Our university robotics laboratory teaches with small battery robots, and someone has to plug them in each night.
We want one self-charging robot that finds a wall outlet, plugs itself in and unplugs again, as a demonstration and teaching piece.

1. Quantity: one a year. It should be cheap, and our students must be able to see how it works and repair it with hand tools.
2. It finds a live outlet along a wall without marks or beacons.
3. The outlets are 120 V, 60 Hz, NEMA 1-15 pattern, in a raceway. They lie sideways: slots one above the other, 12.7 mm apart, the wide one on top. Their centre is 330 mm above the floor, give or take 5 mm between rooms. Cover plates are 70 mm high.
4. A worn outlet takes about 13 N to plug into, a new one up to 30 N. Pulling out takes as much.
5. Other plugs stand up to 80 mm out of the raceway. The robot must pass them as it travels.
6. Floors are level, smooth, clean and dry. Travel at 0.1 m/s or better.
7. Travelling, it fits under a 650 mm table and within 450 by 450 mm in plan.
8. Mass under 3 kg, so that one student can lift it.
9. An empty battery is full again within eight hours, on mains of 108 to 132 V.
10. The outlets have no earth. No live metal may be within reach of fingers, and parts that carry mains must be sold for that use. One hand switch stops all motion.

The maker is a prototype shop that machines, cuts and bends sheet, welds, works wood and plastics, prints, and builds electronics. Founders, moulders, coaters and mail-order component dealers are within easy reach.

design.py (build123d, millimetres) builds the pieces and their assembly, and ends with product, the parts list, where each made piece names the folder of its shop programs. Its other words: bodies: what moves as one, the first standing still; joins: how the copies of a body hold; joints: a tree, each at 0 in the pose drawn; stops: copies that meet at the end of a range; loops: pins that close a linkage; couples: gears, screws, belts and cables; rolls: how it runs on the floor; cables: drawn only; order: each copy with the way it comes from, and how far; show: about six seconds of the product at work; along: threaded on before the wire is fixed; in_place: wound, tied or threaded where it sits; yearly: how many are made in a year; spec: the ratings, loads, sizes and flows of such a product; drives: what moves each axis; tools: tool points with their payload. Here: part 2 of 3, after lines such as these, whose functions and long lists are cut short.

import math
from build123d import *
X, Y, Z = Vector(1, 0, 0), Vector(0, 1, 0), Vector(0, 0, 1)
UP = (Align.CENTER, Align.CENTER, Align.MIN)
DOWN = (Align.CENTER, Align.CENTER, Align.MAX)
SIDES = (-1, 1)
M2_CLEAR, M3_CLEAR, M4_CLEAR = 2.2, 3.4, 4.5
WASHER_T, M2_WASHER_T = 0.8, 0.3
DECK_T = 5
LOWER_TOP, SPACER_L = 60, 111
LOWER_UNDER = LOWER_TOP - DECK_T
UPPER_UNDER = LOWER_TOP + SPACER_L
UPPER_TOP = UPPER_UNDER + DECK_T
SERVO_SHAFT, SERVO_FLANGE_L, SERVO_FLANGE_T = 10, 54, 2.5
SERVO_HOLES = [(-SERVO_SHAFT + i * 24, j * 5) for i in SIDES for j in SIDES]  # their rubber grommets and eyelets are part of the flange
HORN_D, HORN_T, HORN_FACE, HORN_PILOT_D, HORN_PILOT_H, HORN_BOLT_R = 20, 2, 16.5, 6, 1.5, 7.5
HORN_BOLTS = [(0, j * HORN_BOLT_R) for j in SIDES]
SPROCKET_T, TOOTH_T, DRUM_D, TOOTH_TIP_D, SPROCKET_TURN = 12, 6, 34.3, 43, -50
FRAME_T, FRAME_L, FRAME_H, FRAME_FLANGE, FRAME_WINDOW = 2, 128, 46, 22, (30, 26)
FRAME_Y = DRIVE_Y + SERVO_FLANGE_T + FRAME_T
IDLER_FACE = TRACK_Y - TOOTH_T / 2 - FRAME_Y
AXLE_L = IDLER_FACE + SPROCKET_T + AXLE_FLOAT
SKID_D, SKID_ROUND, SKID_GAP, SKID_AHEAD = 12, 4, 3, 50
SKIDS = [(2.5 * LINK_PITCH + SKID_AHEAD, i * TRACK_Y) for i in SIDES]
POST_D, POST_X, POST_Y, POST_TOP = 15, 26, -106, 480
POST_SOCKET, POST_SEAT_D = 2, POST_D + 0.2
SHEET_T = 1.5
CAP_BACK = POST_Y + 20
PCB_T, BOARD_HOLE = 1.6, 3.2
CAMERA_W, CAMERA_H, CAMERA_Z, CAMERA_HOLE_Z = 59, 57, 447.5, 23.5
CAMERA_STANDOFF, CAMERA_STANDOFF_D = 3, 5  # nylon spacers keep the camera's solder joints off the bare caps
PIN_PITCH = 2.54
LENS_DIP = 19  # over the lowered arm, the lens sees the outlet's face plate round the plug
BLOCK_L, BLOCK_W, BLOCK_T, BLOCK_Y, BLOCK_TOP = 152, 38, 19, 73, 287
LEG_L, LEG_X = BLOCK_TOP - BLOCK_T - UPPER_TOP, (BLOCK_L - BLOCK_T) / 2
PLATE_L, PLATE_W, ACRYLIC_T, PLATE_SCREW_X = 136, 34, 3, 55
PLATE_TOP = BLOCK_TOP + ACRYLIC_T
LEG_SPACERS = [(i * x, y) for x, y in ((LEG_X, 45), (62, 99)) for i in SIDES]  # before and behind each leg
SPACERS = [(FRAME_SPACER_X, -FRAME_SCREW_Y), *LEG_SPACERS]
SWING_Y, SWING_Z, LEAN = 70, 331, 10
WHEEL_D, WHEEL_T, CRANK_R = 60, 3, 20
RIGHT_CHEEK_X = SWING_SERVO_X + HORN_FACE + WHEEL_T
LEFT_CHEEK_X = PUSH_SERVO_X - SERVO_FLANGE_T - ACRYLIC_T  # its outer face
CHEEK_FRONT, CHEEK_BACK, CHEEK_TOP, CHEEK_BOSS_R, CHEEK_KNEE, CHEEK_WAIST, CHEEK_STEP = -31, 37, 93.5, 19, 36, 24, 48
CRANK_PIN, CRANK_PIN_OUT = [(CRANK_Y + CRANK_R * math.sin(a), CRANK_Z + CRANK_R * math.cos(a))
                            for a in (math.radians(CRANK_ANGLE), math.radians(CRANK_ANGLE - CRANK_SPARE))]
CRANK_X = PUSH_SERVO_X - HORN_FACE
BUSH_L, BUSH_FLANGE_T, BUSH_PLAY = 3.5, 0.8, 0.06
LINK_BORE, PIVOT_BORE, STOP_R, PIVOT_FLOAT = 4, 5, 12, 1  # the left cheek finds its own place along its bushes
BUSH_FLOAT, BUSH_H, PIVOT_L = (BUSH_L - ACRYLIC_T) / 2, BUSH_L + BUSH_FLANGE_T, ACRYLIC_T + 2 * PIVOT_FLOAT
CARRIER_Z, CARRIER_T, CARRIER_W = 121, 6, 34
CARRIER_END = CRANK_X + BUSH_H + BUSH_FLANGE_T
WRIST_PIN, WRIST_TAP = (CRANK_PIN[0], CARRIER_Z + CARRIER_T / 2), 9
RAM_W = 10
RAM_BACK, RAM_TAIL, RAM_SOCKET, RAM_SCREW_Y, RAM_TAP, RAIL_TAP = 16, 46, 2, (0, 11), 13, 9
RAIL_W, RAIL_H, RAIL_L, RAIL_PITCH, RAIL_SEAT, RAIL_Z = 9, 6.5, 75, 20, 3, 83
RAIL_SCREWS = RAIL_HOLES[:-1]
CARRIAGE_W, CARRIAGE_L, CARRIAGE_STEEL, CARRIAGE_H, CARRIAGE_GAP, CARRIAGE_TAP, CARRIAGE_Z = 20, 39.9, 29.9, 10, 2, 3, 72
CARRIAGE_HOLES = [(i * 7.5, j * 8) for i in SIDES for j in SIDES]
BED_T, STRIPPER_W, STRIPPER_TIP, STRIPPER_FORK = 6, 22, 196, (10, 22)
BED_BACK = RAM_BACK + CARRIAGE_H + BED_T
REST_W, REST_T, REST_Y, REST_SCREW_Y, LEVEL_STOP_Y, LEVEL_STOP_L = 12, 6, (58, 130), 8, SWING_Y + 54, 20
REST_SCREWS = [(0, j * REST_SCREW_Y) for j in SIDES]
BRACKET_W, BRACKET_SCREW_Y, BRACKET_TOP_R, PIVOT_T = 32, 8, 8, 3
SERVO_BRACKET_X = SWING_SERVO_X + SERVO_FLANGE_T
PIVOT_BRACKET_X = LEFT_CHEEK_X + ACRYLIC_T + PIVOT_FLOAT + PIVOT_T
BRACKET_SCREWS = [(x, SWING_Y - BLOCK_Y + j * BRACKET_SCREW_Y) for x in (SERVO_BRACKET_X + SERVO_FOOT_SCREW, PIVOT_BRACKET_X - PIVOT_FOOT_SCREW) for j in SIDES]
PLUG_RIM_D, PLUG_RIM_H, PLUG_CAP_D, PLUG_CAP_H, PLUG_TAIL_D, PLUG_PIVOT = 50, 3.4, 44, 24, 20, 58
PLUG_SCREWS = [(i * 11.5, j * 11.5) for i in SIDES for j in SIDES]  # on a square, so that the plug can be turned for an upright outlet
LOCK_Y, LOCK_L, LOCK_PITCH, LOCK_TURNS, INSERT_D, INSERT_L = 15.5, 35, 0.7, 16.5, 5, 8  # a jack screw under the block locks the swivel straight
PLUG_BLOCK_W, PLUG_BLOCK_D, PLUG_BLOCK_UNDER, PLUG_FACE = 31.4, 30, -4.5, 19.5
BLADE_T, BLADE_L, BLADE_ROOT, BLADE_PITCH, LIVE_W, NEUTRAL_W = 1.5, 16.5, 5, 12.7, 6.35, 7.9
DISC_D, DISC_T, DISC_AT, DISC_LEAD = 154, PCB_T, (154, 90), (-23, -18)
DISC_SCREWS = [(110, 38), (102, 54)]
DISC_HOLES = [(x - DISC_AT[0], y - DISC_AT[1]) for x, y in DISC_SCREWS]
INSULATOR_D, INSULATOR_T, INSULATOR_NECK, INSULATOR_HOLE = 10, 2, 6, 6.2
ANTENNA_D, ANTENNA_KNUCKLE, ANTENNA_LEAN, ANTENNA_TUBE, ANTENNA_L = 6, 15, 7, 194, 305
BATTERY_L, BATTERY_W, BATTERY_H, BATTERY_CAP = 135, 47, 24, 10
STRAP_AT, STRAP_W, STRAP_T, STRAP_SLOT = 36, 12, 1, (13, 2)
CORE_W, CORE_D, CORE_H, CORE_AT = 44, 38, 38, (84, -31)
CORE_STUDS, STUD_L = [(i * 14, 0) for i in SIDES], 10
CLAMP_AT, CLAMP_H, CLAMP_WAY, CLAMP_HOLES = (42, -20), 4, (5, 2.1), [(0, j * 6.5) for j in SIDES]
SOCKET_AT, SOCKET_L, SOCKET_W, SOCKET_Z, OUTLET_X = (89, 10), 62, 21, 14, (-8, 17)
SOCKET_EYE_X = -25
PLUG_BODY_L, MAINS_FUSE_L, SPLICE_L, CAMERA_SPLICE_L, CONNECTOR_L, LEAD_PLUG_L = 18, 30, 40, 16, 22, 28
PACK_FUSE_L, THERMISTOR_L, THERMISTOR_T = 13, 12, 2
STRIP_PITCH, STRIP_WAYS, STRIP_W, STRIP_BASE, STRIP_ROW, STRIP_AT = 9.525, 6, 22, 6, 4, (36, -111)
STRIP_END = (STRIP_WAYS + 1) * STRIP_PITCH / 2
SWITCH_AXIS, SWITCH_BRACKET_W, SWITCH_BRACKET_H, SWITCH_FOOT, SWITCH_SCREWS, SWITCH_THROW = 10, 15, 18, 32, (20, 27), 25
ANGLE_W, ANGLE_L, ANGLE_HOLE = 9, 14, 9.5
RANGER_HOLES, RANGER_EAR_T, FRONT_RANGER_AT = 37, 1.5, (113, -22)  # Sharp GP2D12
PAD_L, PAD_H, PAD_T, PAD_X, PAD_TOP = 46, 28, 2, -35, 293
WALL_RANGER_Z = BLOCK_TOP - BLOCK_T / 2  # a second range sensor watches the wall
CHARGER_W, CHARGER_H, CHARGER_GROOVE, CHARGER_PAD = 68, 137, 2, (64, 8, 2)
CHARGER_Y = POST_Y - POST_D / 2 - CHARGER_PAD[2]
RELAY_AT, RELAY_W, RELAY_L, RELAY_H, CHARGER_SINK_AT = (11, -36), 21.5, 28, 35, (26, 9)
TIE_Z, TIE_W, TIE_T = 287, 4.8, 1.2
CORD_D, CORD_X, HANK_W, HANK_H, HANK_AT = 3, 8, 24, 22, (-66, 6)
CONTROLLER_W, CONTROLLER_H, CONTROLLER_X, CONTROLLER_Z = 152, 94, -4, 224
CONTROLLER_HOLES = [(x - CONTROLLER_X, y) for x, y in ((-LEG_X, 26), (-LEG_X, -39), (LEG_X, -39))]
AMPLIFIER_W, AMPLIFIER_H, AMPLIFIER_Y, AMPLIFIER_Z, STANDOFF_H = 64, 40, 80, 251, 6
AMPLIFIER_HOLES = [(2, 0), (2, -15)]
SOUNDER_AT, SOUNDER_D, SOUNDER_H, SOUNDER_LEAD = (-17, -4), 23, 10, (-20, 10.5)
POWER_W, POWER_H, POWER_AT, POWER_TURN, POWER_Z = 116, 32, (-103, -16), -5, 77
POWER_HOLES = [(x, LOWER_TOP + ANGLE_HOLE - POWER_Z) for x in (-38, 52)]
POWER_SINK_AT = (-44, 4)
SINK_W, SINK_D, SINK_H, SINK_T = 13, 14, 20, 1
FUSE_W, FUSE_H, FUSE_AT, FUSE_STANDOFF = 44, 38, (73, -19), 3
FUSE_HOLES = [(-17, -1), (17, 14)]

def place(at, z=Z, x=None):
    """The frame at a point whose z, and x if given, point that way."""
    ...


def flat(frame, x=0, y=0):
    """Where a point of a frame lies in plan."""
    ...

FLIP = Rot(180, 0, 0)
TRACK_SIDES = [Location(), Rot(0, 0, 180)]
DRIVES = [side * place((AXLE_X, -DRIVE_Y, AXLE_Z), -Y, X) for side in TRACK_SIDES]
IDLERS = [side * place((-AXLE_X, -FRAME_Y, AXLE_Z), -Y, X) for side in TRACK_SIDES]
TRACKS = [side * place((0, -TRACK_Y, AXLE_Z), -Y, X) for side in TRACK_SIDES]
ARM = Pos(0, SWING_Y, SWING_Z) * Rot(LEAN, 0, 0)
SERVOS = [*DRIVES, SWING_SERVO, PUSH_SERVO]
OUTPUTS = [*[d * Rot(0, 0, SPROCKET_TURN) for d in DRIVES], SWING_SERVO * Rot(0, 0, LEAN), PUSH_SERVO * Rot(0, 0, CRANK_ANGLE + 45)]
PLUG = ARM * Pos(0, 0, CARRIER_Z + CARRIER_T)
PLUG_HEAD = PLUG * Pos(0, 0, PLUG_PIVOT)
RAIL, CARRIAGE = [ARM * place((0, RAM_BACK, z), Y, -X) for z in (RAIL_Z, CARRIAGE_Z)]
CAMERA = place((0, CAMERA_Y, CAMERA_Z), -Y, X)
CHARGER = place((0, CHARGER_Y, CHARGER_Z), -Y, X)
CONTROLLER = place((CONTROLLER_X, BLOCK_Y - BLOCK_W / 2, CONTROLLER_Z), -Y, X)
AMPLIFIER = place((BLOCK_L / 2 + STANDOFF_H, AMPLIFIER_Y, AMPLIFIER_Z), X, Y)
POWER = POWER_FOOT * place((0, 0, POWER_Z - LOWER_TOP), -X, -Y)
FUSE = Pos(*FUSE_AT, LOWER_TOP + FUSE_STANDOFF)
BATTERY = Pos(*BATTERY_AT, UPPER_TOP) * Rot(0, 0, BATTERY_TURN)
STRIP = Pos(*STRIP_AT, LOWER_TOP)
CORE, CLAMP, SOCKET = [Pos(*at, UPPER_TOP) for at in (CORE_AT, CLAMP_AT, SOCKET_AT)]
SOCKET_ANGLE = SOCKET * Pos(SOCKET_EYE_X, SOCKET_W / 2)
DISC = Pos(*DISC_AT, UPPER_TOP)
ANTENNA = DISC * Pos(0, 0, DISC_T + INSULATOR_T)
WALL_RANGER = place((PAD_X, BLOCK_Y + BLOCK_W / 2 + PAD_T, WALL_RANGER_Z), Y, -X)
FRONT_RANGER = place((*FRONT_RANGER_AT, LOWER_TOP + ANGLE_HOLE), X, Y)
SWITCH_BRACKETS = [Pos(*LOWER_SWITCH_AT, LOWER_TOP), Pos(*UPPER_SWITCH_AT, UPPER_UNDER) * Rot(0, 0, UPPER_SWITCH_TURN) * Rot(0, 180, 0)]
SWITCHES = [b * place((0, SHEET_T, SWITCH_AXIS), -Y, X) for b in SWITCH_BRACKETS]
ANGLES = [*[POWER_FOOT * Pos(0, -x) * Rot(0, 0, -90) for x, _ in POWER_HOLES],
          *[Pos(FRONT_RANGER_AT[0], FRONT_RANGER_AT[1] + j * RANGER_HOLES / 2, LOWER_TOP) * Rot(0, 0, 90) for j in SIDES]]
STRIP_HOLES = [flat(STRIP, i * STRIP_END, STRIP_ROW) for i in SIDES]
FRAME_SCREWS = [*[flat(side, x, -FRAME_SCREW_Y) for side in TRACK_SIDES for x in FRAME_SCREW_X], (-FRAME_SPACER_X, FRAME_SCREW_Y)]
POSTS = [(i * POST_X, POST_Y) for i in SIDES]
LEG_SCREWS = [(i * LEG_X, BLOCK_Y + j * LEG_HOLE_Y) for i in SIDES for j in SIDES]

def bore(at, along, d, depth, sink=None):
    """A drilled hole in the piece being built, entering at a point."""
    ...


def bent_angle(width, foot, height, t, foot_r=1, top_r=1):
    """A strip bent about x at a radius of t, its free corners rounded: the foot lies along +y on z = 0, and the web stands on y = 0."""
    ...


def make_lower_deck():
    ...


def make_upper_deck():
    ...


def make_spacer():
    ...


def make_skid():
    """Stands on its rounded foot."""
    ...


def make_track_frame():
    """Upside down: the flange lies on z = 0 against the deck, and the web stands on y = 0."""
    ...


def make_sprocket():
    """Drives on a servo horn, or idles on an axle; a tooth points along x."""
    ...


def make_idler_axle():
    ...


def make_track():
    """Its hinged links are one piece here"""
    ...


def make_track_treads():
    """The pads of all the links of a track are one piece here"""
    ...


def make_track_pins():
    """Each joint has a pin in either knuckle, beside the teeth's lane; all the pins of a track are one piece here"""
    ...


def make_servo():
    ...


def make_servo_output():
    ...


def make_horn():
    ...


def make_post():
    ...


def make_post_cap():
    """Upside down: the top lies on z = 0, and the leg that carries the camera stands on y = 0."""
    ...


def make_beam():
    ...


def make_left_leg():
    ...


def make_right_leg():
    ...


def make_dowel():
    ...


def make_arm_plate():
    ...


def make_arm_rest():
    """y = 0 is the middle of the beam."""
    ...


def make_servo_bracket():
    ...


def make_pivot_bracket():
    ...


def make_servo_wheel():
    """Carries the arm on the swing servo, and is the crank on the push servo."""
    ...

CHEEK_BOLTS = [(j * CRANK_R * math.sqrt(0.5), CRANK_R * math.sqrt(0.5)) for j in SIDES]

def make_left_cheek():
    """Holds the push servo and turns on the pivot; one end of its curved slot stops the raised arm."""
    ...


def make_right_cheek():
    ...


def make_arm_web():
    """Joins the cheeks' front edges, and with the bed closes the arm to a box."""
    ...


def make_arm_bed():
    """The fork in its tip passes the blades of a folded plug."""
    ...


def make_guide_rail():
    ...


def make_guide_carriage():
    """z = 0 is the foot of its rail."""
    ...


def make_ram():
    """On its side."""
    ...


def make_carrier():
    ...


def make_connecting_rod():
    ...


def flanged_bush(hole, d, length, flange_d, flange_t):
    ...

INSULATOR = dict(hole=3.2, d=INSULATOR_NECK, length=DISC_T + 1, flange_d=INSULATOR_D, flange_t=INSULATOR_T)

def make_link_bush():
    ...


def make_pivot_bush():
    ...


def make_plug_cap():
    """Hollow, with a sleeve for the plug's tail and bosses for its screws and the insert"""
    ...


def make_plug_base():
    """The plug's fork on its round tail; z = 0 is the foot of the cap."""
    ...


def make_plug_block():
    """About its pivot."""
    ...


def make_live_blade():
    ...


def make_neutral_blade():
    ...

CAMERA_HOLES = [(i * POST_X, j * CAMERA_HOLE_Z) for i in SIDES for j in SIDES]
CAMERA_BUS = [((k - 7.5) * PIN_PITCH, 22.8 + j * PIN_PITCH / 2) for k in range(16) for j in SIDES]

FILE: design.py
CAMERA_CHIPS = [(-1, -8, 10, 10, 1.6), (16, 11.5, 18, 7.5, 2.4), (-7.5, 13, 12, 6, 4), (-7, 4.5, 5, 3.5, 2),
                (17, -6, 6, 6, 1.8), (5, -24, 6, 6, 3)]  # x, y, length, width, height
CAMERA_RESISTORS = [(10.8, -23), (13.4, -23), (-17, 17), (18.4, -24)]
CAMERA_HEADERS = [(-6, -23.5, 5, 3), (-13, -6, 2, 6), (11.5, -11.5, 1, 6)]  # x, y, columns, rows


def make_camera_board():
    with BuildPart() as board:
        Box(CAMERA_W, CAMERA_H, PCB_T, align=UP)
        with Locations(CAMERA_HOLES):
            Hole(M2_CLEAR / 2)
    return board.part


def make_camera_chips():
    with BuildPart() as chips:
        for x, y, length, width, height in CAMERA_CHIPS:
            with Locations((x, y, PCB_T)):
                Box(length, width, height, align=UP)
        for x, y, columns, rows in CAMERA_HEADERS:
            with Locations((x, y, PCB_T)):
                Box(columns * PIN_PITCH, rows * PIN_PITCH, 2.5, align=UP)
        with Locations([(x, y, PCB_T) for x, y in CAMERA_RESISTORS]):
            Box(1.6, 2.2, 0.7, align=UP)
        with Locations((-33, 7, PCB_T), (-32.5, -6, PCB_T)):  # plugs on the left edge
            Box(12, 6, 2.5, align=UP)
    return chips.part


def make_camera_pins():
    with BuildPart() as pins:
        with Locations([(x, y, PCB_T) for x, y in CAMERA_BUS]):
            Cone(0.8, 0.3, 1.6, align=UP)
        for x, y, columns, rows in CAMERA_HEADERS:
            with Locations((x, y, PCB_T + 2.5)):
                with GridLocations(PIN_PITCH, PIN_PITCH, columns, rows):
                    Box(0.64, 0.64, 5, align=UP)
        for x, y, length, width, _ in CAMERA_CHIPS[1::3]:
            with Locations((x, y, PCB_T)):
                with GridLocations(PIN_PITCH / 2, width + 2.2, int(length / 1.27), 2):
                    Box(0.5, 2.2, 0.8, align=UP)
        with Locations([(x, y + j * 1.5, PCB_T) for x, y in CAMERA_RESISTORS for j in SIDES]):
            Box(1.6, 0.8, 0.7, align=UP)
        x, y, length, *_ = CAMERA_CHIPS[0]
        with Locations((x, y, PCB_T)):
            with PolarLocations(length / 2 + 0.8, 4):
                Box(1.6, 8, 0.6, align=UP)
        x, y, *_, height = CAMERA_CHIPS[-1]
        with Locations((x, y, PCB_T + height)):
            Cylinder(1.8, 1.5, align=UP)
    return pins.part


def make_camera_capacitors():
    with BuildPart() as capacitors:
        with Locations((-17.5, 10, PCB_T), (-17.5, 3, PCB_T), (-17.5, -22, PCB_T)):
            Box(3, 4.5, 2.2, align=UP)
    return capacitors.part


def make_camera_lens():
    bus = CAMERA_BUS[0][1] + PIN_PITCH / 2
    module = Pos(0, bus, -11) * Rot(-LENS_DIP, 0, 0)
    with BuildPart() as lens:  # the image sensor's module, on pins that are bent to its dip
        with Locations((0, bus, 0)):
            Box(36, 5, 11, align=DOWN)
        with Locations(module * Pos(0, -11)):
            Box(36, 28, PCB_T, align=DOWN)
        with Locations(module * Pos(0, -15)):
            Box(17, 17, 9, align=DOWN)
            Cylinder(7, 26, align=DOWN)
        with Locations(module * Pos(0, -15, -26)):
            Cylinder(4.5, 2, align=UP, mode=Mode.SUBTRACT)
    return lens.part


# Field sensor

def make_disc():
    """Copper-clad laminate: the ground plane under the antenna."""
    with BuildPart() as disc:
        with BuildSketch():
            Circle(DISC_D / 2)
            Circle(INSULATOR_HOLE / 2, mode=Mode.SUBTRACT)
            with Locations(DISC_HOLES):
                Circle(BOARD_HOLE / 2, mode=Mode.SUBTRACT)
        extrude(amount=DISC_T)
    return disc.part


def make_insulator():
    return flanged_bush(**INSULATOR)


def make_insulating_washer():
    with BuildPart() as washer:
        Cylinder(INSULATOR_D / 2, INSULATOR_T, align=UP)
        Hole(INSULATOR_HOLE / 2)
    return washer.part


def make_antenna():
    with BuildPart() as antenna:
        Cylinder(ANTENNA_D / 2, ANTENNA_KNUCKLE + 1, align=UP)
        bore((0, 0, 0), Z, 3, 8)
        with Locations(Pos(0, 0, ANTENNA_KNUCKLE) * Rot(90, 0, 0)):
            Cylinder(1.8, ANTENNA_D + 2)
        with Locations(Pos(0, 0, ANTENNA_KNUCKLE) * Rot(0, -ANTENNA_LEAN, 0)):
            Cylinder(ANTENNA_D / 2 - 0.4, 12, align=UP)
            Cylinder(1.75, ANTENNA_L - 1, align=UP)
            with Locations((0, 0, 10)):
                Cylinder(ANTENNA_D / 2, ANTENNA_TUBE - 18, align=UP)
            with Locations((0, 0, ANTENNA_TUBE)):
                Cylinder(2.5, 9, align=DOWN)
            with Locations((0, 0, ANTENNA_L)):
                Cylinder(2.6, 10, align=DOWN)
        fillet(antenna.edges().filter_by(GeomType.CIRCLE).sort_by(Axis.Z)[-1], 1.5)
    return antenna.part


def make_ranger():
    with BuildPart() as ranger:
        with BuildSketch():
            SlotCenterToCenter(RANGER_HOLES, 7.5)
        extrude(amount=RANGER_EAR_T)
        Box(29.5, 13, 6.3, align=UP)
        Box(29.5, 8.4, 13.5, align=UP)
        with Locations((0, 9, 0)):
            Box(10, 6, 4, align=UP)
        with Locations([(i * RANGER_HOLES / 2, 0) for i in SIDES]):
            Hole(1.6)
        for i in SIDES:
            bore((i * 10, 0, 13.5), -Z, 6, 1)
    return ranger.part


def make_sensor_pad():
    """Keeps the range sensor's conductive case off the block."""
    with BuildPart() as pad:
        with BuildSketch():
            with Locations((0, PAD_TOP - WALL_RANGER_Z - PAD_H / 2)):
                RectangleRounded(PAD_L, PAD_H, 1)
            with Locations([(i * RANGER_HOLES / 2, 0) for i in SIDES]):
                Circle(M3_CLEAR / 2, mode=Mode.SUBTRACT)
        extrude(amount=PAD_T)
    return pad.part


def make_angle_bracket():
    with BuildPart() as bracket:
        add(bent_angle(ANGLE_W, ANGLE_L, ANGLE_L, SHEET_T))
        bore((0, ANGLE_HOLE, 0), Z, M3_CLEAR, SHEET_T)
        bore((0, 0, ANGLE_HOLE), Y, M3_CLEAR, SHEET_T)
    return bracket.part


# Supply

def battery_section():
    with BuildSketch(Plane.YZ) as section:
        with Locations((0, BATTERY_H / 2)):
            SlotOverall(BATTERY_W, BATTERY_H)
    return section.sketch


def make_battery():
    with BuildPart() as pack:
        extrude(battery_section(), BATTERY_L / 2 - BATTERY_CAP, both=True)
    return pack.part


def make_battery_cap():
    with BuildPart() as cap:
        extrude(battery_section(), BATTERY_CAP)
        fillet(cap.faces().sort_by(Axis.X)[-1].edges(), 2)
    return cap.part


def make_battery_strap():
    with BuildPart() as strap:
        with BuildSketch(Plane.YZ):
            for grow, mode in ((STRAP_T, Mode.ADD), (0, Mode.SUBTRACT)):
                with Locations((0, BATTERY_H / 2)):
                    SlotOverall(BATTERY_W + 2 * grow, BATTERY_H + 2 * grow, mode=mode)
                with Locations((0, BATTERY_H / 2)):
                    Rectangle(BATTERY_W + 2 * grow, BATTERY_H / 2 + DECK_T + grow, align=(Align.CENTER, Align.MAX), mode=mode)
        extrude(amount=STRAP_W / 2, both=True)
    return strap.part


def make_transformer_core():
    with BuildPart() as core:
        Box(CORE_W - 2, CORE_D, CORE_H - 1, align=UP)
        with Locations(CORE_STUDS):  # M3, on its clamping frame
            Cylinder(1.5, STUD_L, align=DOWN)
    return core.part


def make_transformer_wrap():
    with BuildPart() as wrap:
        with BuildSketch(Plane.XZ) as section:
            Rectangle(CORE_W, CORE_H, align=(Align.CENTER, Align.MIN))
            fillet(section.vertices().group_by(Axis.Y)[-1], 1.5)
            Rectangle(CORE_W - 2, CORE_H - 1, align=(Align.CENTER, Align.MIN), mode=Mode.SUBTRACT)
        extrude(amount=CORE_D / 2, both=True)
    return wrap.part


def coil_end(width, grow):
    """The turn of a winding or bobbin flange that stands out of the core, along -y."""
    with BuildPart() as end:
        with BuildSketch(Plane.YZ) as section:
            Rectangle(7 + grow, 25 + 2 * grow, align=(Align.MAX, Align.CENTER))
            fillet(section.vertices().group_by(Axis.X)[0], 6)
        extrude(amount=width / 2, both=True)
    return end.part


def make_winding():
    return coil_end(11.5, 0)


def make_bobbin_flange():
    return coil_end(1.5, 1)


def make_transformer_tags():
    """The shroud over the solder tags: no live metal can be touched."""
    with BuildPart() as board:
        Box(8, 30, CORE_H - 3, align=(Align.MAX, Align.CENTER, Align.MIN))
        chamfer(board.edges().filter_by(Axis.Y).group_by(Axis.Z)[-1].sort_by(Axis.X)[0], 2)
    return board.part


def make_socket_block():
    """The cord's moulded end, with NEMA 1-15R slots."""
    end = SOCKET_L / 2
    with BuildPart() as socket:
        with BuildSketch(Plane.XZ) as side:
            Polygon((-end, 0), (end, 0), (end, 29), (-15, 29), (-22, 25), (-end, 25), align=None)
        extrude(amount=SOCKET_W / 2, both=True)
        fillet(socket.edges().filter_by_position(Axis.Z, 1, 30), 2)
        with Locations(place((end, 0, 16), X)):
            Cylinder(8, 6, align=UP)
        fillet(socket.edges().filter_by(GeomType.CIRCLE).sort_by(Axis.X)[-1], 2)
        with Locations([(x + i * BLADE_PITCH / 2, SOCKET_W / 2, SOCKET_Z) for x in OUTLET_X for i in SIDES]):
            Box(BLADE_T, 2 * BLADE_L + 2, 8, mode=Mode.SUBTRACT)
        bore((SOCKET_EYE_X, -SOCKET_W / 2, ANGLE_HOLE), Y, M3_CLEAR, SOCKET_W)  # its mounting hole
    return socket.part


STRIP_SCREWS = [((k - (STRIP_WAYS - 1) / 2) * STRIP_PITCH, j * STRIP_ROW) for k in range(STRIP_WAYS) for j in SIDES]


def make_barrier_strip():
    with BuildPart() as strip:
        with BuildSketch():
            RectangleRounded(2 * STRIP_END + 8, STRIP_W, 2)
        extrude(amount=STRIP_BASE)
        with GridLocations(STRIP_PITCH, 1, STRIP_WAYS + 1, 1):
            Box(1.4, STRIP_W, STRIP_BASE + 5, align=UP)
        with Locations([(i * STRIP_END, j * STRIP_ROW) for i in SIDES for j in SIDES]):
            Hole(M3_CLEAR / 2)
        for x, y in STRIP_SCREWS:
            bore((x, y, STRIP_BASE), -Z, 3, 5)
    return strip.part


def make_switch_bracket():
    with BuildPart() as bracket:
        add(bent_angle(SWITCH_BRACKET_W, SWITCH_FOOT, SWITCH_BRACKET_H, SHEET_T))
        bore((0, 0, SWITCH_AXIS), Y, 6.35, SHEET_T)
        for y in SWITCH_SCREWS:
            bore((0, y, 0), Z, M3_CLEAR, SHEET_T)
    return bracket.part


LEVER_PIVOT = 7


def make_switch():
    """A miniature toggle: z = 0 is the shoulder behind its M6 x 0.75 bush."""
    with BuildPart() as switch:
        Box(13, 11, 10, align=DOWN)
        Cylinder(3, LEVER_PIVOT + 1, align=UP)
        with Locations([(i * 4.7, 0, -10) for i in SIDES]):
            Box(0.8, 2, 4, align=DOWN)
        with Locations((0, 0, LEVER_PIVOT)):
            Sphere(2.05, mode=Mode.SUBTRACT)
            Cylinder(1.9, 2, align=UP, mode=Mode.SUBTRACT)
    return switch.part


def make_switch_lever():
    with BuildPart() as lever:
        Sphere(2)
        Cone(1.1, 1.8, 14, align=UP)
        fillet(lever.edges().sort_by(Axis.Z)[-1], 1.4)
    return lever.part


def make_battery_plug():
    """Both halves of the two-pole connector, latched together at x = 0."""
    with BuildPart() as plug:
        with BuildSketch(Plane.YZ):
            RectangleRounded(12, 7, 1.5)
        extrude(amount=-CONNECTOR_L)
        with BuildSketch(Plane.YZ):
            RectangleRounded(14, 9, 1.5)
        extrude(amount=CONNECTOR_L)
        with Locations((0, 0, 4.5)):
            Box(16, 4, 2.4)
        with Locations([(i * (CONNECTOR_L - 2), 0, 0) for i in SIDES]):
            Box(2, 16, 4)
    return plug.part


def make_lead_plug():
    with BuildPart() as plug:
        Box(LEAD_PLUG_L, 8, 3.4)
        with Locations([(0, 0, j * 1.7) for j in SIDES]):
            Box(0.8, 8, 0.8, mode=Mode.SUBTRACT)
    return plug.part


def make_splice(length):
    """A soldered joint in a lead, wrapped in tape; it lies along z."""
    with BuildPart() as splice:
        Cylinder(2.1, length, align=UP)
        chamfer(splice.edges().filter_by(GeomType.CIRCLE), 0.6)
    return splice.part


def make_pack_fuse():
    """In a shrunk sleeve, where the plus lead leaves the pack; it lies along z."""
    with BuildPart() as fuse:
        Cylinder(2.2, PACK_FUSE_L, align=UP)
        fillet(fuse.edges().filter_by(GeomType.CIRCLE), 0.8)
    return fuse.part


def make_pack_thermistor():
    """A flat sensor on the pack's far side"""
    with BuildPart() as sensor:
        with BuildSketch():
            RectangleRounded(THERMISTOR_L, 5, 1.5)
        extrude(amount=THERMISTOR_T)
    return sensor.part


def make_mains_fuse():
    """An in-line holder with a ribbed grip; it lies along z."""
    with BuildPart() as holder:
        with BuildSketch(Plane.XZ) as profile:
            Polygon((0, 0), (5, 0), (5, 9), (3.3, MAINS_FUSE_L), (0, MAINS_FUSE_L), align=None)
            fillet(profile.vertices().sort_by_distance((5, 0))[0], 1.5)
            with Locations([(5 - 0.06 * k, 9 + k) for k in range(2, 18, 3)]):
                Circle(0.6, mode=Mode.SUBTRACT)
        revolve(axis=Axis.Z)
    return holder.part


def make_transformer_plug():
    """NEMA 1-15P, behind the socket; its face lies on y = 0."""
    with BuildPart() as plug:
        for y, w, h in ((0, 22, 15), (8, 22, 15), (PLUG_BODY_L, 11, 8)):
            with BuildSketch(Plane.XZ.offset(-y)):
                RectangleRounded(w, h, 3)
        loft(ruled=True)
        with Locations([(i * BLADE_PITCH / 2, 0) for i in SIDES]):
            Box(BLADE_T, BLADE_L, LIVE_W, align=(Align.CENTER, Align.MAX, Align.CENTER))
    return plug.part


def make_cord_band():
    """Stretched round both cheeks, it holds the mains cord to the arm."""
    left, right, front, back = LEFT_CHEEK_X, RIGHT_CHEEK_X + ACRYLIC_T, -17.4, 37.7
    with BuildPart() as band:
        with BuildSketch() as loop:
            Polygon((left, back), (left, front), (CORD_X, -31), (right, front), (right, back), align=None)
            fillet(loop.vertices().sort_by(Axis.Y)[0], 10)
            inner = loop.sketch
            offset(amount=0.8)
            add(inner, mode=Mode.SUBTRACT)
        extrude(amount=5, both=True)
    return band.part


def make_cord_clamp():
    """Squeezes both mains cores onto the deck, and so takes the pull off the transformer's tags"""
    with BuildPart() as clamp:
        with BuildSketch():
            SlotOverall(20, 7, rotation=90)
            with Locations(CLAMP_HOLES):
                Circle(M3_CLEAR / 2, mode=Mode.SUBTRACT)
        extrude(amount=CLAMP_H)
        Box(8, *CLAMP_WAY, align=UP, mode=Mode.SUBTRACT)
    return clamp.part


def make_hank_tie():
    with BuildPart() as tie:
        with BuildSketch():
            SlotOverall(HANK_W + 2 * TIE_T, HANK_H + 2 * TIE_T)
            SlotOverall(HANK_W, HANK_H, mode=Mode.SUBTRACT)
        extrude(amount=TIE_W / 2, both=True)
        with Locations((8, HANK_H / 2 + 3.5)):
            Box(6, 6, 8)
    return tie.part


def make_board_pad():
    with BuildPart() as pad:  # keeps the charger board's solder joints off the posts
        Box(*CHARGER_PAD, align=UP)
    return pad.part


def make_mast_tie():
    """Round both posts and over the charger board's chip; y = 0 is the line of the posts."""
    front, half = CHARGER_Y - POST_Y - PCB_T, CHARGER_W / 2
    with BuildPart() as tie:
        with BuildSketch() as loop:
            with BuildLine():
                Line((-POST_X, POST_D / 2), (POST_X, POST_D / 2))
                for i in SIDES:
                    RadiusArc((i * POST_X, POST_D / 2), (i * (POST_X + POST_D / 2), 0), i * POST_D / 2)
                    Polyline((i * (POST_X + POST_D / 2), 0), (i * half, front + PCB_T), (i * half, front))
                ThreePointArc((-half, front), (0, front - 6.5), (half, front))
            inner = make_face()
            offset(amount=TIE_T)
            add(inner, mode=Mode.SUBTRACT)
        extrude(amount=TIE_W / 2, both=True)
        with Locations((half + 0.5, front - 3.8, 0)):
            Box(7, 6, 8)
    return tie.part


# Boards and the parts that stand out on them

def bare_board(width, height, holes=()):
    with BuildPart() as board:
        Box(width, height, PCB_T, align=UP)
        if holes:
            with Locations(holes):
                Hole(BOARD_HOLE / 2)
    return board.part


def make_charger_board():
    return bare_board(CHARGER_W, CHARGER_H)


def make_controller_board():
    return bare_board(CONTROLLER_W, CONTROLLER_H, CONTROLLER_HOLES)


def make_amplifier_board():
    return bare_board(AMPLIFIER_W, AMPLIFIER_H, AMPLIFIER_HOLES)


def make_power_board():
    return bare_board(POWER_W, POWER_H, POWER_HOLES)


def make_fuse_board():
    return bare_board(FUSE_W, FUSE_H, FUSE_HOLES)


def make_relay_cover():
    with BuildPart() as cover:
        Box(RELAY_W, RELAY_L, RELAY_H, align=UP)
        fillet(cover.edges().filter_by(Axis.Z), 1)
        Box(RELAY_W - 2, RELAY_L - 2, RELAY_H - 1, align=UP, mode=Mode.SUBTRACT)
        with Locations((0, -9, RELAY_H)):
            Box(5, 7, 1, align=UP)
    return cover.part


def make_relay_base():
    with BuildPart() as base:
        Box(RELAY_W - 2, RELAY_L - 2, 6, align=UP)
        with Locations((0, 7, 0)):
            Box(2, 11, 24, align=UP)
    return base.part


def make_relay_coil():
    with BuildPart() as coil:
        with Locations((0, -6, 6)):
            Cylinder(6, 20, align=UP)
            with Locations((0, 0, 20)):
                Box(16, 13, 2, align=UP)
        with Locations(Pos(0, -1, 28.4) * Rot(0, 0, 180)):  # the flexible leads of its two poles
            Torus(7, 0.8, major_angle=180, align=None)
    return coil.part


def make_relay_contact():
    with BuildPart() as contact:
        Box(5, 0.6, 22, align=UP)
        with Locations((0, 2, 0)):
            Box(5, 4, 1, align=UP)
        with Locations((0, 3.7, 0)):
            Box(5, 0.6, 11, align=UP)
        with Locations(place((0, 0, 10), Y)):
            Cylinder(1.6, 2, align=UP)
    return contact.part


def make_heat_sink():
    """A finned channel round an upright TO-220 regulator, whose tab lies on its web at y = 0."""
    with BuildPart() as sink:
        with BuildSketch():
            Rectangle(SINK_W, SINK_T, align=(Align.CENTER, Align.MIN))
            with Locations([(i * (SINK_W - SINK_T) / 2, 0) for i in SIDES]):
                Rectangle(SINK_T, SINK_D)
            with Locations([(i * SINK_W / 6, 0) for i in SIDES]):
                Rectangle(SINK_T, SINK_D / 2, align=(Align.CENTER, Align.MIN))
        extrude(amount=SINK_H)
    return sink.part


def make_sounder():
    with BuildPart() as sounder:
        Cylinder(SOUNDER_D / 2, SOUNDER_H, align=UP)
        fillet(sounder.edges().sort_by(Axis.Z)[-1], 1)
        with BuildSketch(Plane.XY.offset(4)):
            Circle(SOUNDER_D / 2)
            Circle(SOUNDER_D / 2 - 0.7, mode=Mode.SUBTRACT)
        extrude(amount=1, mode=Mode.SUBTRACT)
        Cylinder(4, SOUNDER_H + 2, align=UP)
        bore((0, 0, SOUNDER_H + 2), -Z, 3, 3)
    return sounder.part


def make_standoff(height, d=6, hole=BOARD_HOLE):
    with BuildPart() as standoff:
        Cylinder(d / 2, height, align=UP)
        Hole(hole / 2)
    return standoff.part


# Standard fasteners

PAN_HEADS = {2: (4, 1.6), 2.5: (5, 2.1), 2.9: (5.5, 2.4), 3: (5.6, 2.4), 3.5: (6.6, 2.9), 4: (8, 3.1)}
CAP_HEADS, HEX_HEADS = {2: (3.8, 1.5), 3: (5.5, 2.5)}, {4: (7, 2.8), 5: (8, 3.5)}
NUTS = {2: (4, 1.6), 3: (5.5, 2.4), 5: (8, 4.7), 6: (10, 3.2)}
LOCK_NUT_H = {2: 2.2, 3: 4}


def pan_screw(d, length, point=0):
    across, high = PAN_HEADS[d]
    with BuildPart() as screw:
        Cylinder(across / 2, high, align=UP)
        fillet(screw.edges().sort_by(Axis.Z)[-1], 0.55 * high)
        Cylinder(d / 2, length - point, align=DOWN)
        if point:
            with Locations((0, 0, -length)):
                Cone(0.3, d / 2, point, align=UP)
        with Locations(Pos(0, 0, high), Pos(0, 0, high) * Rot(0, 0, 90)):
            Box(0.5 * across, 0.12 * across, high, mode=Mode.SUBTRACT)
    return screw.part


def cap_screw(d, length):
    across, key = CAP_HEADS[d]
    with BuildPart() as screw:
        Cylinder(across / 2, d, align=UP)
        Cylinder(d / 2, length, align=DOWN)
        with BuildSketch(Plane.XY.offset(d)):
            RegularPolygon(key / 2, 6, major_radius=False)
        extrude(amount=-0.55 * d, mode=Mode.SUBTRACT)
    return screw.part


def hex_screw(d, length):
    flats, high = HEX_HEADS[d]
    with BuildPart() as screw:
        with BuildSketch():
            RegularPolygon(flats / 2, 6, major_radius=False)
        extrude(amount=high)
        Cylinder(d / 2, length, align=DOWN)
    return screw.part


def make_lock_insert():
    with BuildPart() as insert:
        Cylinder(INSERT_D / 2, INSERT_L, align=DOWN)
        Hole(2)
    return insert.part


def sunk_screw(d, length, across, point=0):
    with BuildPart() as screw:
        Cone(d / 2, across / 2, (across - d) / 2, align=DOWN)
        Cylinder(d / 2, length - point, align=DOWN)
        if point:
            with Locations((0, 0, -length)):
                Cone(0.15, d / 2, point, align=UP)
    return screw.part


def nut(d):
    flats, high = NUTS[d]
    with BuildPart() as part:
        with BuildSketch():
            RegularPolygon(flats / 2, 6, major_radius=False)
            Circle(d / 2, mode=Mode.SUBTRACT)
        extrude(amount=high)
    return part.part


def lock_nut(d):
    """With a nylon insert."""
    with BuildPart() as part:
        add(nut(d))
        Cylinder(NUTS[d][0] / 2 - 0.15, LOCK_NUT_H[d], align=UP)
        chamfer(part.edges().sort_by(Axis.Z)[-1], 0.3)
        Hole(d / 2)
    return part.part


def washer(bore_d, d, t):
    with BuildPart() as part:
        Cylinder(d / 2, t, align=UP)
        Hole(bore_d / 2)
    return part.part


# Where the pieces and their fasteners go. A screw's z points out of the work, a nut's away from it.

def on(z, points, way=Z):
    return [place((x, y, z), way) for x, y in points]


def over(frames, points, z):
    return [frame * Pos(x, y, z) for frame in frames for x, y in points]


def under(frames, points, z):
    return [p * FLIP for p in over(frames, points, z)]


def across(x, y, z, way=X):
    """A frame on the arm whose z lies along the swing axis, and whose y points along the arm."""
    return ARM * place((x, y, z), way, Y * way.X)


MIDDLE = [(0, 0)]
ARM_PLATE = Pos(0, BLOCK_Y, BLOCK_TOP)
CORD_BAND = ARM * Pos(0, -10, 27) * Rot(19, 0, 0)
HANK = place((*HANK_AT, UPPER_TOP + HANK_H / 2 + TIE_T), X, Y)
RELAY = CHARGER * Pos(*RELAY_AT, PCB_T)
TRANSFORMER_PLUG = SOCKET * Pos(OUTLET_X[0], SOCKET_W / 2, SOCKET_Z)
BATTERY_PLUG = Pos(-139, -70, 144) * Rot(0, 0, -64) * Rot(0, 32, 0)  # these hang in their leads
LEAD_PLUG = Pos(-104, 54, 207) * Rot(0, 104, 0) * Rot(90, 0, 0)
SPLICES = [place((-126, -108, 106), (5, -24, -32)), place((-120, -111, 110), (7, -25, -22))]
CAMERA_SPLICE = place((-18, -92, 410), (11, 1, -11))
PACK_FUSE = BATTERY * place((-BATTERY_L / 2 - 2, -3, BATTERY_H / 2), -X)
THERMISTOR = BATTERY * place((20, BATTERY_W / 2, BATTERY_H / 2), Y, X)
LOCK = PLUG_HEAD * Pos(0, LOCK_Y, PLUG_BLOCK_UNDER - HEX_HEADS[4][1])
MAINS_FUSE = place((56, -49, 208), (8, -28, -13))

PIVOT_BUSHES = [place((PIVOT_BRACKET_X - PIVOT_T, SWING_Y, z), -X) for z in (SWING_Z, SWING_Z - STOP_R)]
LINK_BUSHES = [across(CRANK_X + BUSH_H, *CRANK_PIN, -X), across(CARRIER_END - BUSH_H, *WRIST_PIN)]  # their flanges stand on crank and carrier
BRACKET_PLATES = [SHEET_T, SHEET_T, PIVOT_T, PIVOT_T]
SERVO_PLATES = [FRAME_T, FRAME_T, SHEET_T, ACRYLIC_T]
HORN_LOADS = [SPROCKET_T, SPROCKET_T, WHEEL_T, WHEEL_T]
ANGLE_FACES = [a * place((0, 0, ANGLE_HOLE), -Y) for a in ANGLES]
SWITCH_FEET = [[flat(b, 0, y) for y in SWITCH_SCREWS] for b in SWITCH_BRACKETS]
ANGLE_FEET = [flat(a, 0, ANGLE_HOLE) for a in ANGLES]

FASTENERS = {  # horn nuts, wrist and lock screw, and the screws in horns, axles, spacers and pivot bracket go in with a threadlocker that suits plastics
    "Frame screw": on(LOWER_TOP, FRAME_SCREWS),
    "Frame nut": on(LOWER_UNDER - FRAME_T, FRAME_SCREWS, -Z),
    "Spacer foot screw": on(LOWER_UNDER - FRAME_T, SPACERS[:1], -Z) + on(LOWER_UNDER, LEG_SPACERS, -Z),
    "Spacer top screw": on(UPPER_TOP, SPACERS),
    "Skid screw": on(LOWER_TOP, SKIDS),
    "Servo screw": [p for servo, t in zip(SERVOS, SERVO_PLATES) for p in over([servo], SERVO_HOLES, SERVO_FLANGE_T + t)],
    "Servo nut": under(SERVOS, SERVO_HOLES, 0),
    "Sprocket bolt": under(OUTPUTS[:2], HORN_BOLTS, HORN_FACE - HORN_T),
    "Wheel bolt": under(OUTPUTS[2:3], HORN_BOLTS, HORN_FACE - HORN_T),
    "Crank bolt": under(OUTPUTS[3:], HORN_BOLTS, HORN_FACE - HORN_T),
    "Horn nut": [p for output, t in zip(OUTPUTS, HORN_LOADS) for p in over([output], HORN_BOLTS, HORN_FACE + t)],
    "Horn screw": over(OUTPUTS, MIDDLE, HORN_FACE + HORN_PILOT_H),
    "Axle washer": under(IDLERS, MIDDLE, -FRAME_T),
    "Axle screw": under(IDLERS, MIDDLE, -FRAME_T - WASHER_T),
    "Idler washer": over(IDLERS, MIDDLE, AXLE_L),
    "Idler screw": over(IDLERS, MIDDLE, AXLE_L + WASHER_T),
    "Strip screw": on(LOWER_TOP + STRIP_BASE, STRIP_HOLES),
    "Strip nut": on(LOWER_UNDER, STRIP_HOLES, -Z),
    "Terminal screw": over([STRIP], STRIP_SCREWS, STRIP_BASE),
    "Bracket screw": on(LOWER_TOP + SHEET_T, SWITCH_FEET[0] + ANGLE_FEET) + on(UPPER_TOP, SWITCH_FEET[1]) + over([SOCKET_ANGLE], [(0, ANGLE_HOLE)], SHEET_T),
    "Bracket nut": on(LOWER_UNDER, SWITCH_FEET[0] + ANGLE_FEET, -Z) + on(UPPER_UNDER - SHEET_T, SWITCH_FEET[1], -Z)
    + under([SOCKET_ANGLE], [(0, ANGLE_HOLE)], -DECK_T),
    "Angle screw": over(ANGLE_FACES[:2], MIDDLE, PCB_T) + over(ANGLE_FACES[2:], MIDDLE, RANGER_EAR_T),
    "Angle nut": under(ANGLE_FACES, MIDDLE, -SHEET_T),
    "Switch nut": over(SWITCHES, MIDDLE, SHEET_T),
    "Fuse board screw": over([FUSE], FUSE_HOLES, PCB_T),
    "Fuse board nut": under([FUSE], FUSE_HOLES, -FUSE_STANDOFF - DECK_T),
    "Wood screw": on(UPPER_UNDER, POSTS + LEG_SCREWS, -Z),
    "Transformer nut": under([CORE], CORE_STUDS, -DECK_T),
    "Clamp screw": over([CLAMP], CLAMP_HOLES, CLAMP_H),
    "Clamp nut": under([CLAMP], CLAMP_HOLES, -DECK_T),
    "Socket screw": [SOCKET_ANGLE * place((0, -SOCKET_W, ANGLE_HOLE), -Y)],
    "Socket nut": [SOCKET_ANGLE * place((0, SHEET_T, ANGLE_HOLE), Y)],
    "Disc screw": on(UPPER_TOP + DISC_T, DISC_SCREWS),
    "Disc nut": on(UPPER_UNDER, DISC_SCREWS, -Z),
    "Antenna washer": on(UPPER_TOP - INSULATOR_T, [DISC_AT], -Z),
    "Antenna screw": on(UPPER_TOP - INSULATOR_T - WASHER_T, [DISC_AT], -Z),
    "Cap screw": on(POST_TOP + SHEET_T, POSTS),
    "Camera screw": over([CAMERA], CAMERA_HOLES, PCB_T),
    "Camera nut": under([CAMERA], CAMERA_HOLES, -CAMERA_STANDOFF - SHEET_T),
    "Plate screw": [ARM_PLATE * Pos(*p, ACRYLIC_T + t) for p, t in zip(BRACKET_SCREWS + [(i * PLATE_SCREW_X, 0) for i in SIDES], BRACKET_PLATES + [0, 0])],
    "Rest screw": over([ARM_PLATE], REST_SCREWS, ACRYLIC_T + REST_T),
    "Stop screw": on(SWING_Z - BED_BACK - LEVEL_STOP_L, [(0, LEVEL_STOP_Y)], -Z),
    "Stop nut": on(PLATE_TOP, [(0, LEVEL_STOP_Y)], -Z),
    "Ranger screw": over([WALL_RANGER], [(i * RANGER_HOLES / 2, 0) for i in SIDES], RANGER_EAR_T),
    "Amplifier screw": over([AMPLIFIER], AMPLIFIER_HOLES, PCB_T),
    "Controller washer": over([CONTROLLER], CONTROLLER_HOLES, PCB_T),
    "Controller screw": over([CONTROLLER], CONTROLLER_HOLES, PCB_T + WASHER_T),
    "Cheek screw": [across(RIGHT_CHEEK_X + ACRYLIC_T, *p) for p in CHEEK_BOLTS],
    "Cheek nut": [across(RIGHT_CHEEK_X - WHEEL_T, *p, -X) for p in CHEEK_BOLTS],
    "Pivot screw": over(PIVOT_BUSHES, MIDDLE, PIVOT_L + BUSH_FLANGE_T),
    "Rod washer": under(LINK_BUSHES, MIDDLE, 0),
    "Crank screw": under(LINK_BUSHES[:1], MIDDLE, -M2_WASHER_T),
    "Wrist screw": under(LINK_BUSHES[1:], MIDDLE, -M2_WASHER_T),
    "Link washer": over(LINK_BUSHES[:1], MIDDLE, BUSH_H + WHEEL_T),
    "Link nut": over(LINK_BUSHES[:1], MIDDLE, BUSH_H + WHEEL_T + M2_WASHER_T),
    "Rail screw": over([RAIL], RAIL_SCREWS, RAIL_SEAT),
    "Carriage screw": over([CARRIAGE], CARRIAGE_HOLES, CARRIAGE_H + BED_T),
    "Ram washer": over([PLUG], [(0, y) for y in RAM_SCREW_Y], 0),
    "Ram screw": over([PLUG], [(0, y) for y in RAM_SCREW_Y], WASHER_T),
    "Plug screw": under([PLUG], PLUG_SCREWS, -CARRIER_T),
    "Lock screw": [LOCK],
}


def copies(name, part):
    return [p * part for p in FASTENERS[name]]


if __name__ == "__main__":
    servo, output, horn, sprocket, wheel = make_servo(), make_servo_output(), make_horn(), make_sprocket(), make_servo_wheel()
    spacer, skid, frame, axle, track, pins = make_spacer(), make_skid(), make_track_frame(), make_idler_axle(), make_track(), make_track_pins()
    post, cap, dowel, treads, angle, ranger = make_post(), make_post_cap(), make_dowel(), make_track_treads(), make_angle_bracket(), make_ranger()
    link_bush, pivot_bush, switch_bracket, switch, lever = make_link_bush(), make_pivot_bush(), make_switch_bracket(), make_switch(), make_switch_lever()
    battery_cap, winding, flange, contact, sink = make_battery_cap(), make_winding(), make_bobbin_flange(), make_relay_contact(), make_heat_sink()
    long_standoff, short_standoff, splice = make_standoff(STANDOFF_H), make_standoff(FUSE_STANDOFF), make_splice(SPLICE_L)
    camera_standoff = make_standoff(CAMERA_STANDOFF, CAMERA_STANDOFF_D, M2_CLEAR)
    m2_nut, m3_nut, m2_lock_nut, m3_lock_nut = nut(2), nut(3), lock_nut(2), lock_nut(3)
    m2_washer, wide_washer, m4_washer = washer(2.2, 5, M2_WASHER_T), washer(3.2, 9, WASHER_T), washer(4.3, 9, WASHER_T)
    m3x6, m3x8, m3x10, m3x12, m3x16 = [pan_screw(3, length) for length in (6, 8, 10, 12, 16)]
    m2x16, tapping, long_tapping = pan_screw(2, 16), pan_screw(2.9, 16, 2.3), pan_screw(2.9, 19, 2.3)
    core_ends = [CORE * Rot(0, 0, turn) * Pos(0, -CORE_D / 2, CORE_H / 2) for turn in (0, 180)]
    assembly = Compound(children=[
        Pos(0, 0, LOWER_UNDER) * make_lower_deck(),  # Lower deck-1
        Pos(0, 0, UPPER_UNDER) * make_upper_deck(),  # Upper deck-1
        *[p * spacer for p in on(LOWER_TOP, SPACERS)],  # Spacer
        *[p * skid for p in on(SKID_GAP, SKIDS)],  # Skid
        *[side * Pos(0, -FRAME_Y, LOWER_UNDER) * Rot(0, 180, 0) * frame for side in TRACK_SIDES],  # Track frame
        *[p * servo for p in DRIVES],  # Drive servo
        *[p * output for p in OUTPUTS[:2]],  # Drive servo output
        *[p * servo for p in SERVOS[2:]],  # Arm servo
        *[p * output for p in OUTPUTS[2:]],  # Arm servo output
        *[p * horn for p in OUTPUTS],  # Horn
        *[p * Rot(0, 0, SPROCKET_TURN) * sprocket for p in over(DRIVES, MIDDLE, HORN_FACE) + over(IDLERS, MIDDLE, IDLER_FACE)],  # Sprocket
        *[p * axle for p in IDLERS],  # Idler axle
        *[p * track for p in TRACKS],  # Track
        *[p * pins for p in TRACKS],  # Track pins
        *[p * treads for p in TRACKS],  # Track treads
        *[p * post for p in on(UPPER_TOP - POST_SOCKET, POSTS)],  # Post
        *[Pos(x, CAP_BACK, POST_TOP + SHEET_T) * FLIP * cap for x, _ in POSTS],  # Post cap
        CAMERA * make_camera_board(),  # Camera board-1
        CAMERA * make_camera_chips(),  # Camera chips-1
        CAMERA * make_camera_pins(),  # Camera pins-1
        CAMERA * make_camera_capacitors(),  # Camera capacitors-1
        CAMERA * make_camera_lens(),  # Camera lens-1
        *[p * camera_standoff for p in over([CAMERA], CAMERA_HOLES, -CAMERA_STANDOFF)],  # Camera standoff
        Pos(-LEG_X, BLOCK_Y, UPPER_TOP) * make_left_leg(),  # Left leg-1
        Pos(LEG_X, BLOCK_Y, UPPER_TOP) * make_right_leg(),  # Right leg-1
        *[p * dowel for p in on(BLOCK_TOP - BLOCK_T, LEG_SCREWS)],  # Dowel
        Pos(0, BLOCK_Y, BLOCK_TOP - BLOCK_T) * make_beam(),  # Beam-1
        ARM_PLATE * make_arm_plate(),  # Arm plate-1
        ARM_PLATE * Pos(0, 0, ACRYLIC_T) * make_arm_rest(),  # Arm rest-1
        Pos(SERVO_BRACKET_X, SWING_Y, PLATE_TOP) * Rot(0, 0, -90) * make_servo_bracket(),  # Servo bracket-1
        Pos(PIVOT_BRACKET_X, SWING_Y, PLATE_TOP) * Rot(0, 0, 90) * make_pivot_bracket(),  # Pivot bracket-1
        *[p * wheel for p in over(OUTPUTS[2:], MIDDLE, HORN_FACE)],  # Servo wheel
        across(LEFT_CHEEK_X, 0, 0) * make_left_cheek(),  # Left cheek-1
        across(RIGHT_CHEEK_X, 0, 0) * make_right_cheek(),  # Right cheek-1
        ARM * place((0, BED_BACK, 0), -Y, X) * make_arm_bed(),  # Arm bed-1
        ARM * place((0, CHEEK_FRONT, 0), -Y, X) * make_arm_web(),  # Arm web-1
        CARRIAGE * make_guide_carriage(),  # Guide carriage-1
        RAIL * make_guide_rail(),  # Guide rail-1
        *[p * pivot_bush for p in PIVOT_BUSHES],  # Pivot bush
        *[p * link_bush for p in LINK_BUSHES],  # Link bush
        across(CRANK_X + BUSH_FLANGE_T + BUSH_FLOAT, *CRANK_PIN) * make_connecting_rod(),  # Connecting rod-1
        across(-RAM_W / 2, 0, 0) * make_ram(),  # Ram-1
        ARM * Pos(0, 0, CARRIER_Z) * make_carrier(),  # Carrier-1
        PLUG * make_plug_cap(),  # Plug cap-1
        PLUG * Pos(0, LOCK_Y, PLUG_CAP_H) * make_lock_insert(),  # Lock insert-1
        PLUG * make_plug_base(),  # Plug base-1
        PLUG_HEAD * make_plug_block(),  # Plug block-1
        PLUG_HEAD * Pos(0, -BLADE_PITCH / 2, PLUG_FACE) * make_neutral_blade(),  # Neutral blade-1
        PLUG_HEAD * Pos(0, BLADE_PITCH / 2, PLUG_FACE) * make_live_blade(),  # Live blade-1
        DISC * make_disc(),  # Disc-1
        ANTENNA * Pos(0, 0, -INSULATOR_T - INSULATOR["length"]) * make_insulator(),  # Insulator-1
        DISC * Pos(0, 0, -INSULATOR_T) * make_insulating_washer(),  # Insulating washer-1
        ANTENNA * make_antenna(),  # Antenna-1
        *[p * ranger for p in (FRONT_RANGER, WALL_RANGER)],  # Range sensor
        WALL_RANGER * Pos(0, 0, -PAD_T) * make_sensor_pad(),  # Sensor pad-1
        *[p * angle for p in (*ANGLES, SOCKET_ANGLE)],  # Angle bracket
        BATTERY * make_battery(),  # Battery-1
        *[BATTERY * Rot(0, 0, turn) * Pos(BATTERY_L / 2 - BATTERY_CAP, 0) * battery_cap for turn in (0, 180)],  # Battery cap
        BATTERY * Pos(STRAP_AT, 0) * make_battery_strap(),  # Battery strap-1
        PACK_FUSE * make_pack_fuse(),  # Pack fuse-1
        THERMISTOR * make_pack_thermistor(),  # Pack thermistor-1
        BATTERY_PLUG * make_battery_plug(),  # Battery connector-1
        LEAD_PLUG * make_lead_plug(),  # Lead connector-1
        CORE * make_transformer_core(),  # Transformer core-1
        CORE * make_transformer_wrap(),  # Transformer wrap-1
        *[p * winding for p in over(core_ends, [(i * 6.5, 0) for i in SIDES], 0)],  # Transformer winding
        *[p * flange for p in over(core_ends, [(k * 13, 0) for k in (-1, 0, 1)], 0)],  # Bobbin flange
        CORE * Pos(-CORE_W / 2, 4) * make_transformer_tags(),  # Transformer tag board-1
        SOCKET * make_socket_block(),  # Cord socket-1
        TRANSFORMER_PLUG * make_transformer_plug(),  # Transformer plug-1
        MAINS_FUSE * make_mains_fuse(),  # Mains fuse-1
        *[p * splice for p in SPLICES],  # Splice
        CAMERA_SPLICE * make_splice(CAMERA_SPLICE_L),  # Camera splice-1
        STRIP * make_barrier_strip(),  # Barrier strip-1
        *[p * switch_bracket for p in SWITCH_BRACKETS],  # Switch bracket
        *[p * switch for p in SWITCHES],  # Switch
        *[p * Pos(0, 0, LEVER_PIVOT) * Rot(0, -SWITCH_THROW / 2, 0) * lever for p in SWITCHES],  # Switch lever
        CHARGER * make_charger_board(),  # Charger board-1
        RELAY * make_relay_cover(),  # Relay cover-1
        RELAY * make_relay_base(),  # Relay base-1
        RELAY * make_relay_coil(),  # Relay coil-1
        *[p * contact for p in over([RELAY], [(i * 5, 7) for i in SIDES], 6)],  # Relay contact
        *[board * Pos(*at, PCB_T) * sink for board, at in ((CHARGER, CHARGER_SINK_AT), (POWER, POWER_SINK_AT))],  # Heat sink
        CONTROLLER * make_controller_board(),  # Controller board-1
        AMPLIFIER * make_amplifier_board(),  # Amplifier board-1
        AMPLIFIER * Pos(*SOUNDER_AT, PCB_T) * make_sounder(),  # Sounder-1
        POWER * make_power_board(),  # Power board-1
        FUSE * make_fuse_board(),  # Fuse board-1
        *[p * long_standoff for p in over([AMPLIFIER], AMPLIFIER_HOLES, -STANDOFF_H)],  # Long standoff
        *[p * short_standoff for p in over([FUSE], FUSE_HOLES, -FUSE_STANDOFF)],  # Short standoff
        Pos(0, POST_Y, TIE_Z) * make_mast_tie(),  # Mast tie-1
        CORD_BAND * make_cord_band(),  # Cord band-1
        HANK * make_hank_tie(),  # Hank tie-1
        CLAMP * make_cord_clamp(),  # Cord clamp-1
        CHARGER * Pos(0, CHARGER_H / 2 - 6, -CHARGER_PAD[2]) * make_board_pad(),  # Board pad-1
        *copies("Frame screw", m3x12),  # Frame screw
        *copies("Frame nut", m3_lock_nut),  # Frame nut
        *copies("Spacer foot screw", m3x16),  # Spacer foot screw
        *copies("Spacer top screw", sunk_screw(3, 16, 6.7)),  # Spacer top screw
        *copies("Skid screw", m3x16),  # Skid screw
        *copies("Servo screw", m3x10),  # Servo screw
        *copies("Servo nut", m3_lock_nut),  # Servo nut
        *copies("Sprocket bolt", m2x16),  # Sprocket bolt
        *copies("Wheel bolt", pan_screw(2, 8)),  # Wheel bolt
        *copies("Crank bolt", m2x16),  # Crank bolt
        *copies("Horn nut", m2_nut),  # Horn nut
        *copies("Horn screw", pan_screw(2.5, 8)),  # Horn screw
        *copies("Axle washer", m4_washer),  # Axle washer
        *copies("Axle screw", pan_screw(4, 10)),  # Axle screw
        *copies("Idler washer", wide_washer),  # Idler washer
        *copies("Idler screw", m3x8),  # Idler screw
        *copies("Strip screw", m3x16),  # Strip screw
        *copies("Strip nut", m3_nut),  # Strip nut
        *copies("Terminal screw", pan_screw(3, 4)),  # Terminal screw
        *copies("Bracket screw", m3x10),  # Bracket screw
        *copies("Bracket nut", m3_nut),  # Bracket nut
        *copies("Angle screw", m3x6),  # Angle screw
        *copies("Angle nut", m3_nut),  # Angle nut
        *copies("Switch nut", nut(6)),  # Switch nut
        *copies("Fuse board screw", m3x12),  # Fuse board screw
        *copies("Fuse board nut", m3_nut),  # Fuse board nut
        *copies("Wood screw", sunk_screw(4, 40, 8, 4.8)),  # Wood screw
        *copies("Transformer nut", m3_lock_nut),  # Transformer nut
        *copies("Clamp screw", m3x12),  # Clamp screw
        *copies("Clamp nut", m3_nut),  # Clamp nut
        *copies("Socket screw", pan_screw(3, 25)),  # Socket screw
        *copies("Socket nut", m3_nut),  # Socket nut
        *copies("Disc screw", m3x10),  # Disc screw
        *copies("Disc nut", m3_nut),  # Disc nut
        *copies("Antenna washer", wide_washer),  # Antenna washer
        *copies("Antenna screw", m3x12),  # Antenna screw
        *copies("Cap screw", tapping),  # Cap screw
        *copies("Camera screw", pan_screw(2, 8)),  # Camera screw
        *copies("Camera nut", m2_nut),  # Camera nut
        *copies("Plate screw", long_tapping),  # Plate screw
        *copies("Rest screw", pan_screw(3.5, 25, 2.8)),  # Rest screw
        *copies("Stop screw", hex_screw(5, LEVEL_STOP_L)),  # Stop screw
        *copies("Stop nut", nut(5)),  # Stop nut
        *copies("Ranger screw", tapping),  # Ranger screw
        *copies("Amplifier screw", long_tapping),  # Amplifier screw
        *copies("Controller washer", wide_washer),  # Controller washer
        *copies("Controller screw", pan_screw(2.9, 9.5, 2.3)),  # Controller screw
        *copies("Cheek screw", pan_screw(2, 10)),  # Cheek screw
        *copies("Cheek nut", m2_lock_nut),  # Cheek nut
        *copies("Pivot screw", m3x10),  # Pivot screw
        *copies("Rod washer", m2_washer),  # Rod washer
        *copies("Crank screw", cap_screw(2, 20)),  # Crank screw
        *copies("Wrist screw", cap_screw(2, 12)),  # Wrist screw
        *copies("Link washer", m2_washer),  # Link washer
        *copies("Link nut", m2_lock_nut),  # Link nut
        *copies("Rail screw", cap_screw(3, 10)),  # Rail screw
        *copies("Carriage screw", m3x8),  # Carriage screw
        *copies("Ram washer", m4_washer),  # Ram washer
        *copies("Ram screw", pan_screw(4, 16)),  # Ram screw
        *copies("Plug screw", tapping),  # Plug screw
        *copies("Lock screw", hex_screw(4, LOCK_L)),  # Lock screw
    ])


def made(folder, material, finish):
    return {"folder": folder, "material": material, "finish": finish}


def bought(name, material, finish, grams, **more):
    return {"bought": name, "material": material, "finish": finish, "grams": grams, **more}


def thread(d, pitch, start, end, male=False):
    return {"male": male, "d": d, "pitch": pitch, "from": start, "to": end}


def some(name, *numbers):
    return [f"{name}-{n}" for n in numbers]


def span(name, first, last):
    return some(name, *range(first, last + 1))


def point(frame, x=0, y=0, z=0):
    return list((frame * Pos(x, y, z)).position)


def axis(frame, way=Z):
    return list((frame * Pos(way)).position - frame.position)


def put(names, way=Z, travel=30, **more):
    return {"put": [names] if isinstance(names, str) else names, "from": list(way), "travel": travel, **more}


def fit(name, first=1, last=None):
    """Screws, nuts or washers of one name go on along their own axis."""
    last = last or len(FASTENERS[name])
    frame = FASTENERS[name][first - 1]
    return put(span(name, first, last), axis(frame), 45 if name == "Wood screw" else 22 if "screw" in name or "bolt" in name else 14)


BOLTS_OF_HORN = {1: ("Sprocket bolt", 1, 2), 2: ("Sprocket bolt", 3, 4), 3: ("Wheel bolt", 1, 2), 4: ("Crank bolt", 1, 2)}


def horn_set(n, wheel):
    """A wheel with the horn that is bolted to it."""
    return [wheel, f"Horn-{n}", *span(*BOLTS_OF_HORN[n]), *span("Horn nut", 2 * n - 1, 2 * n)]
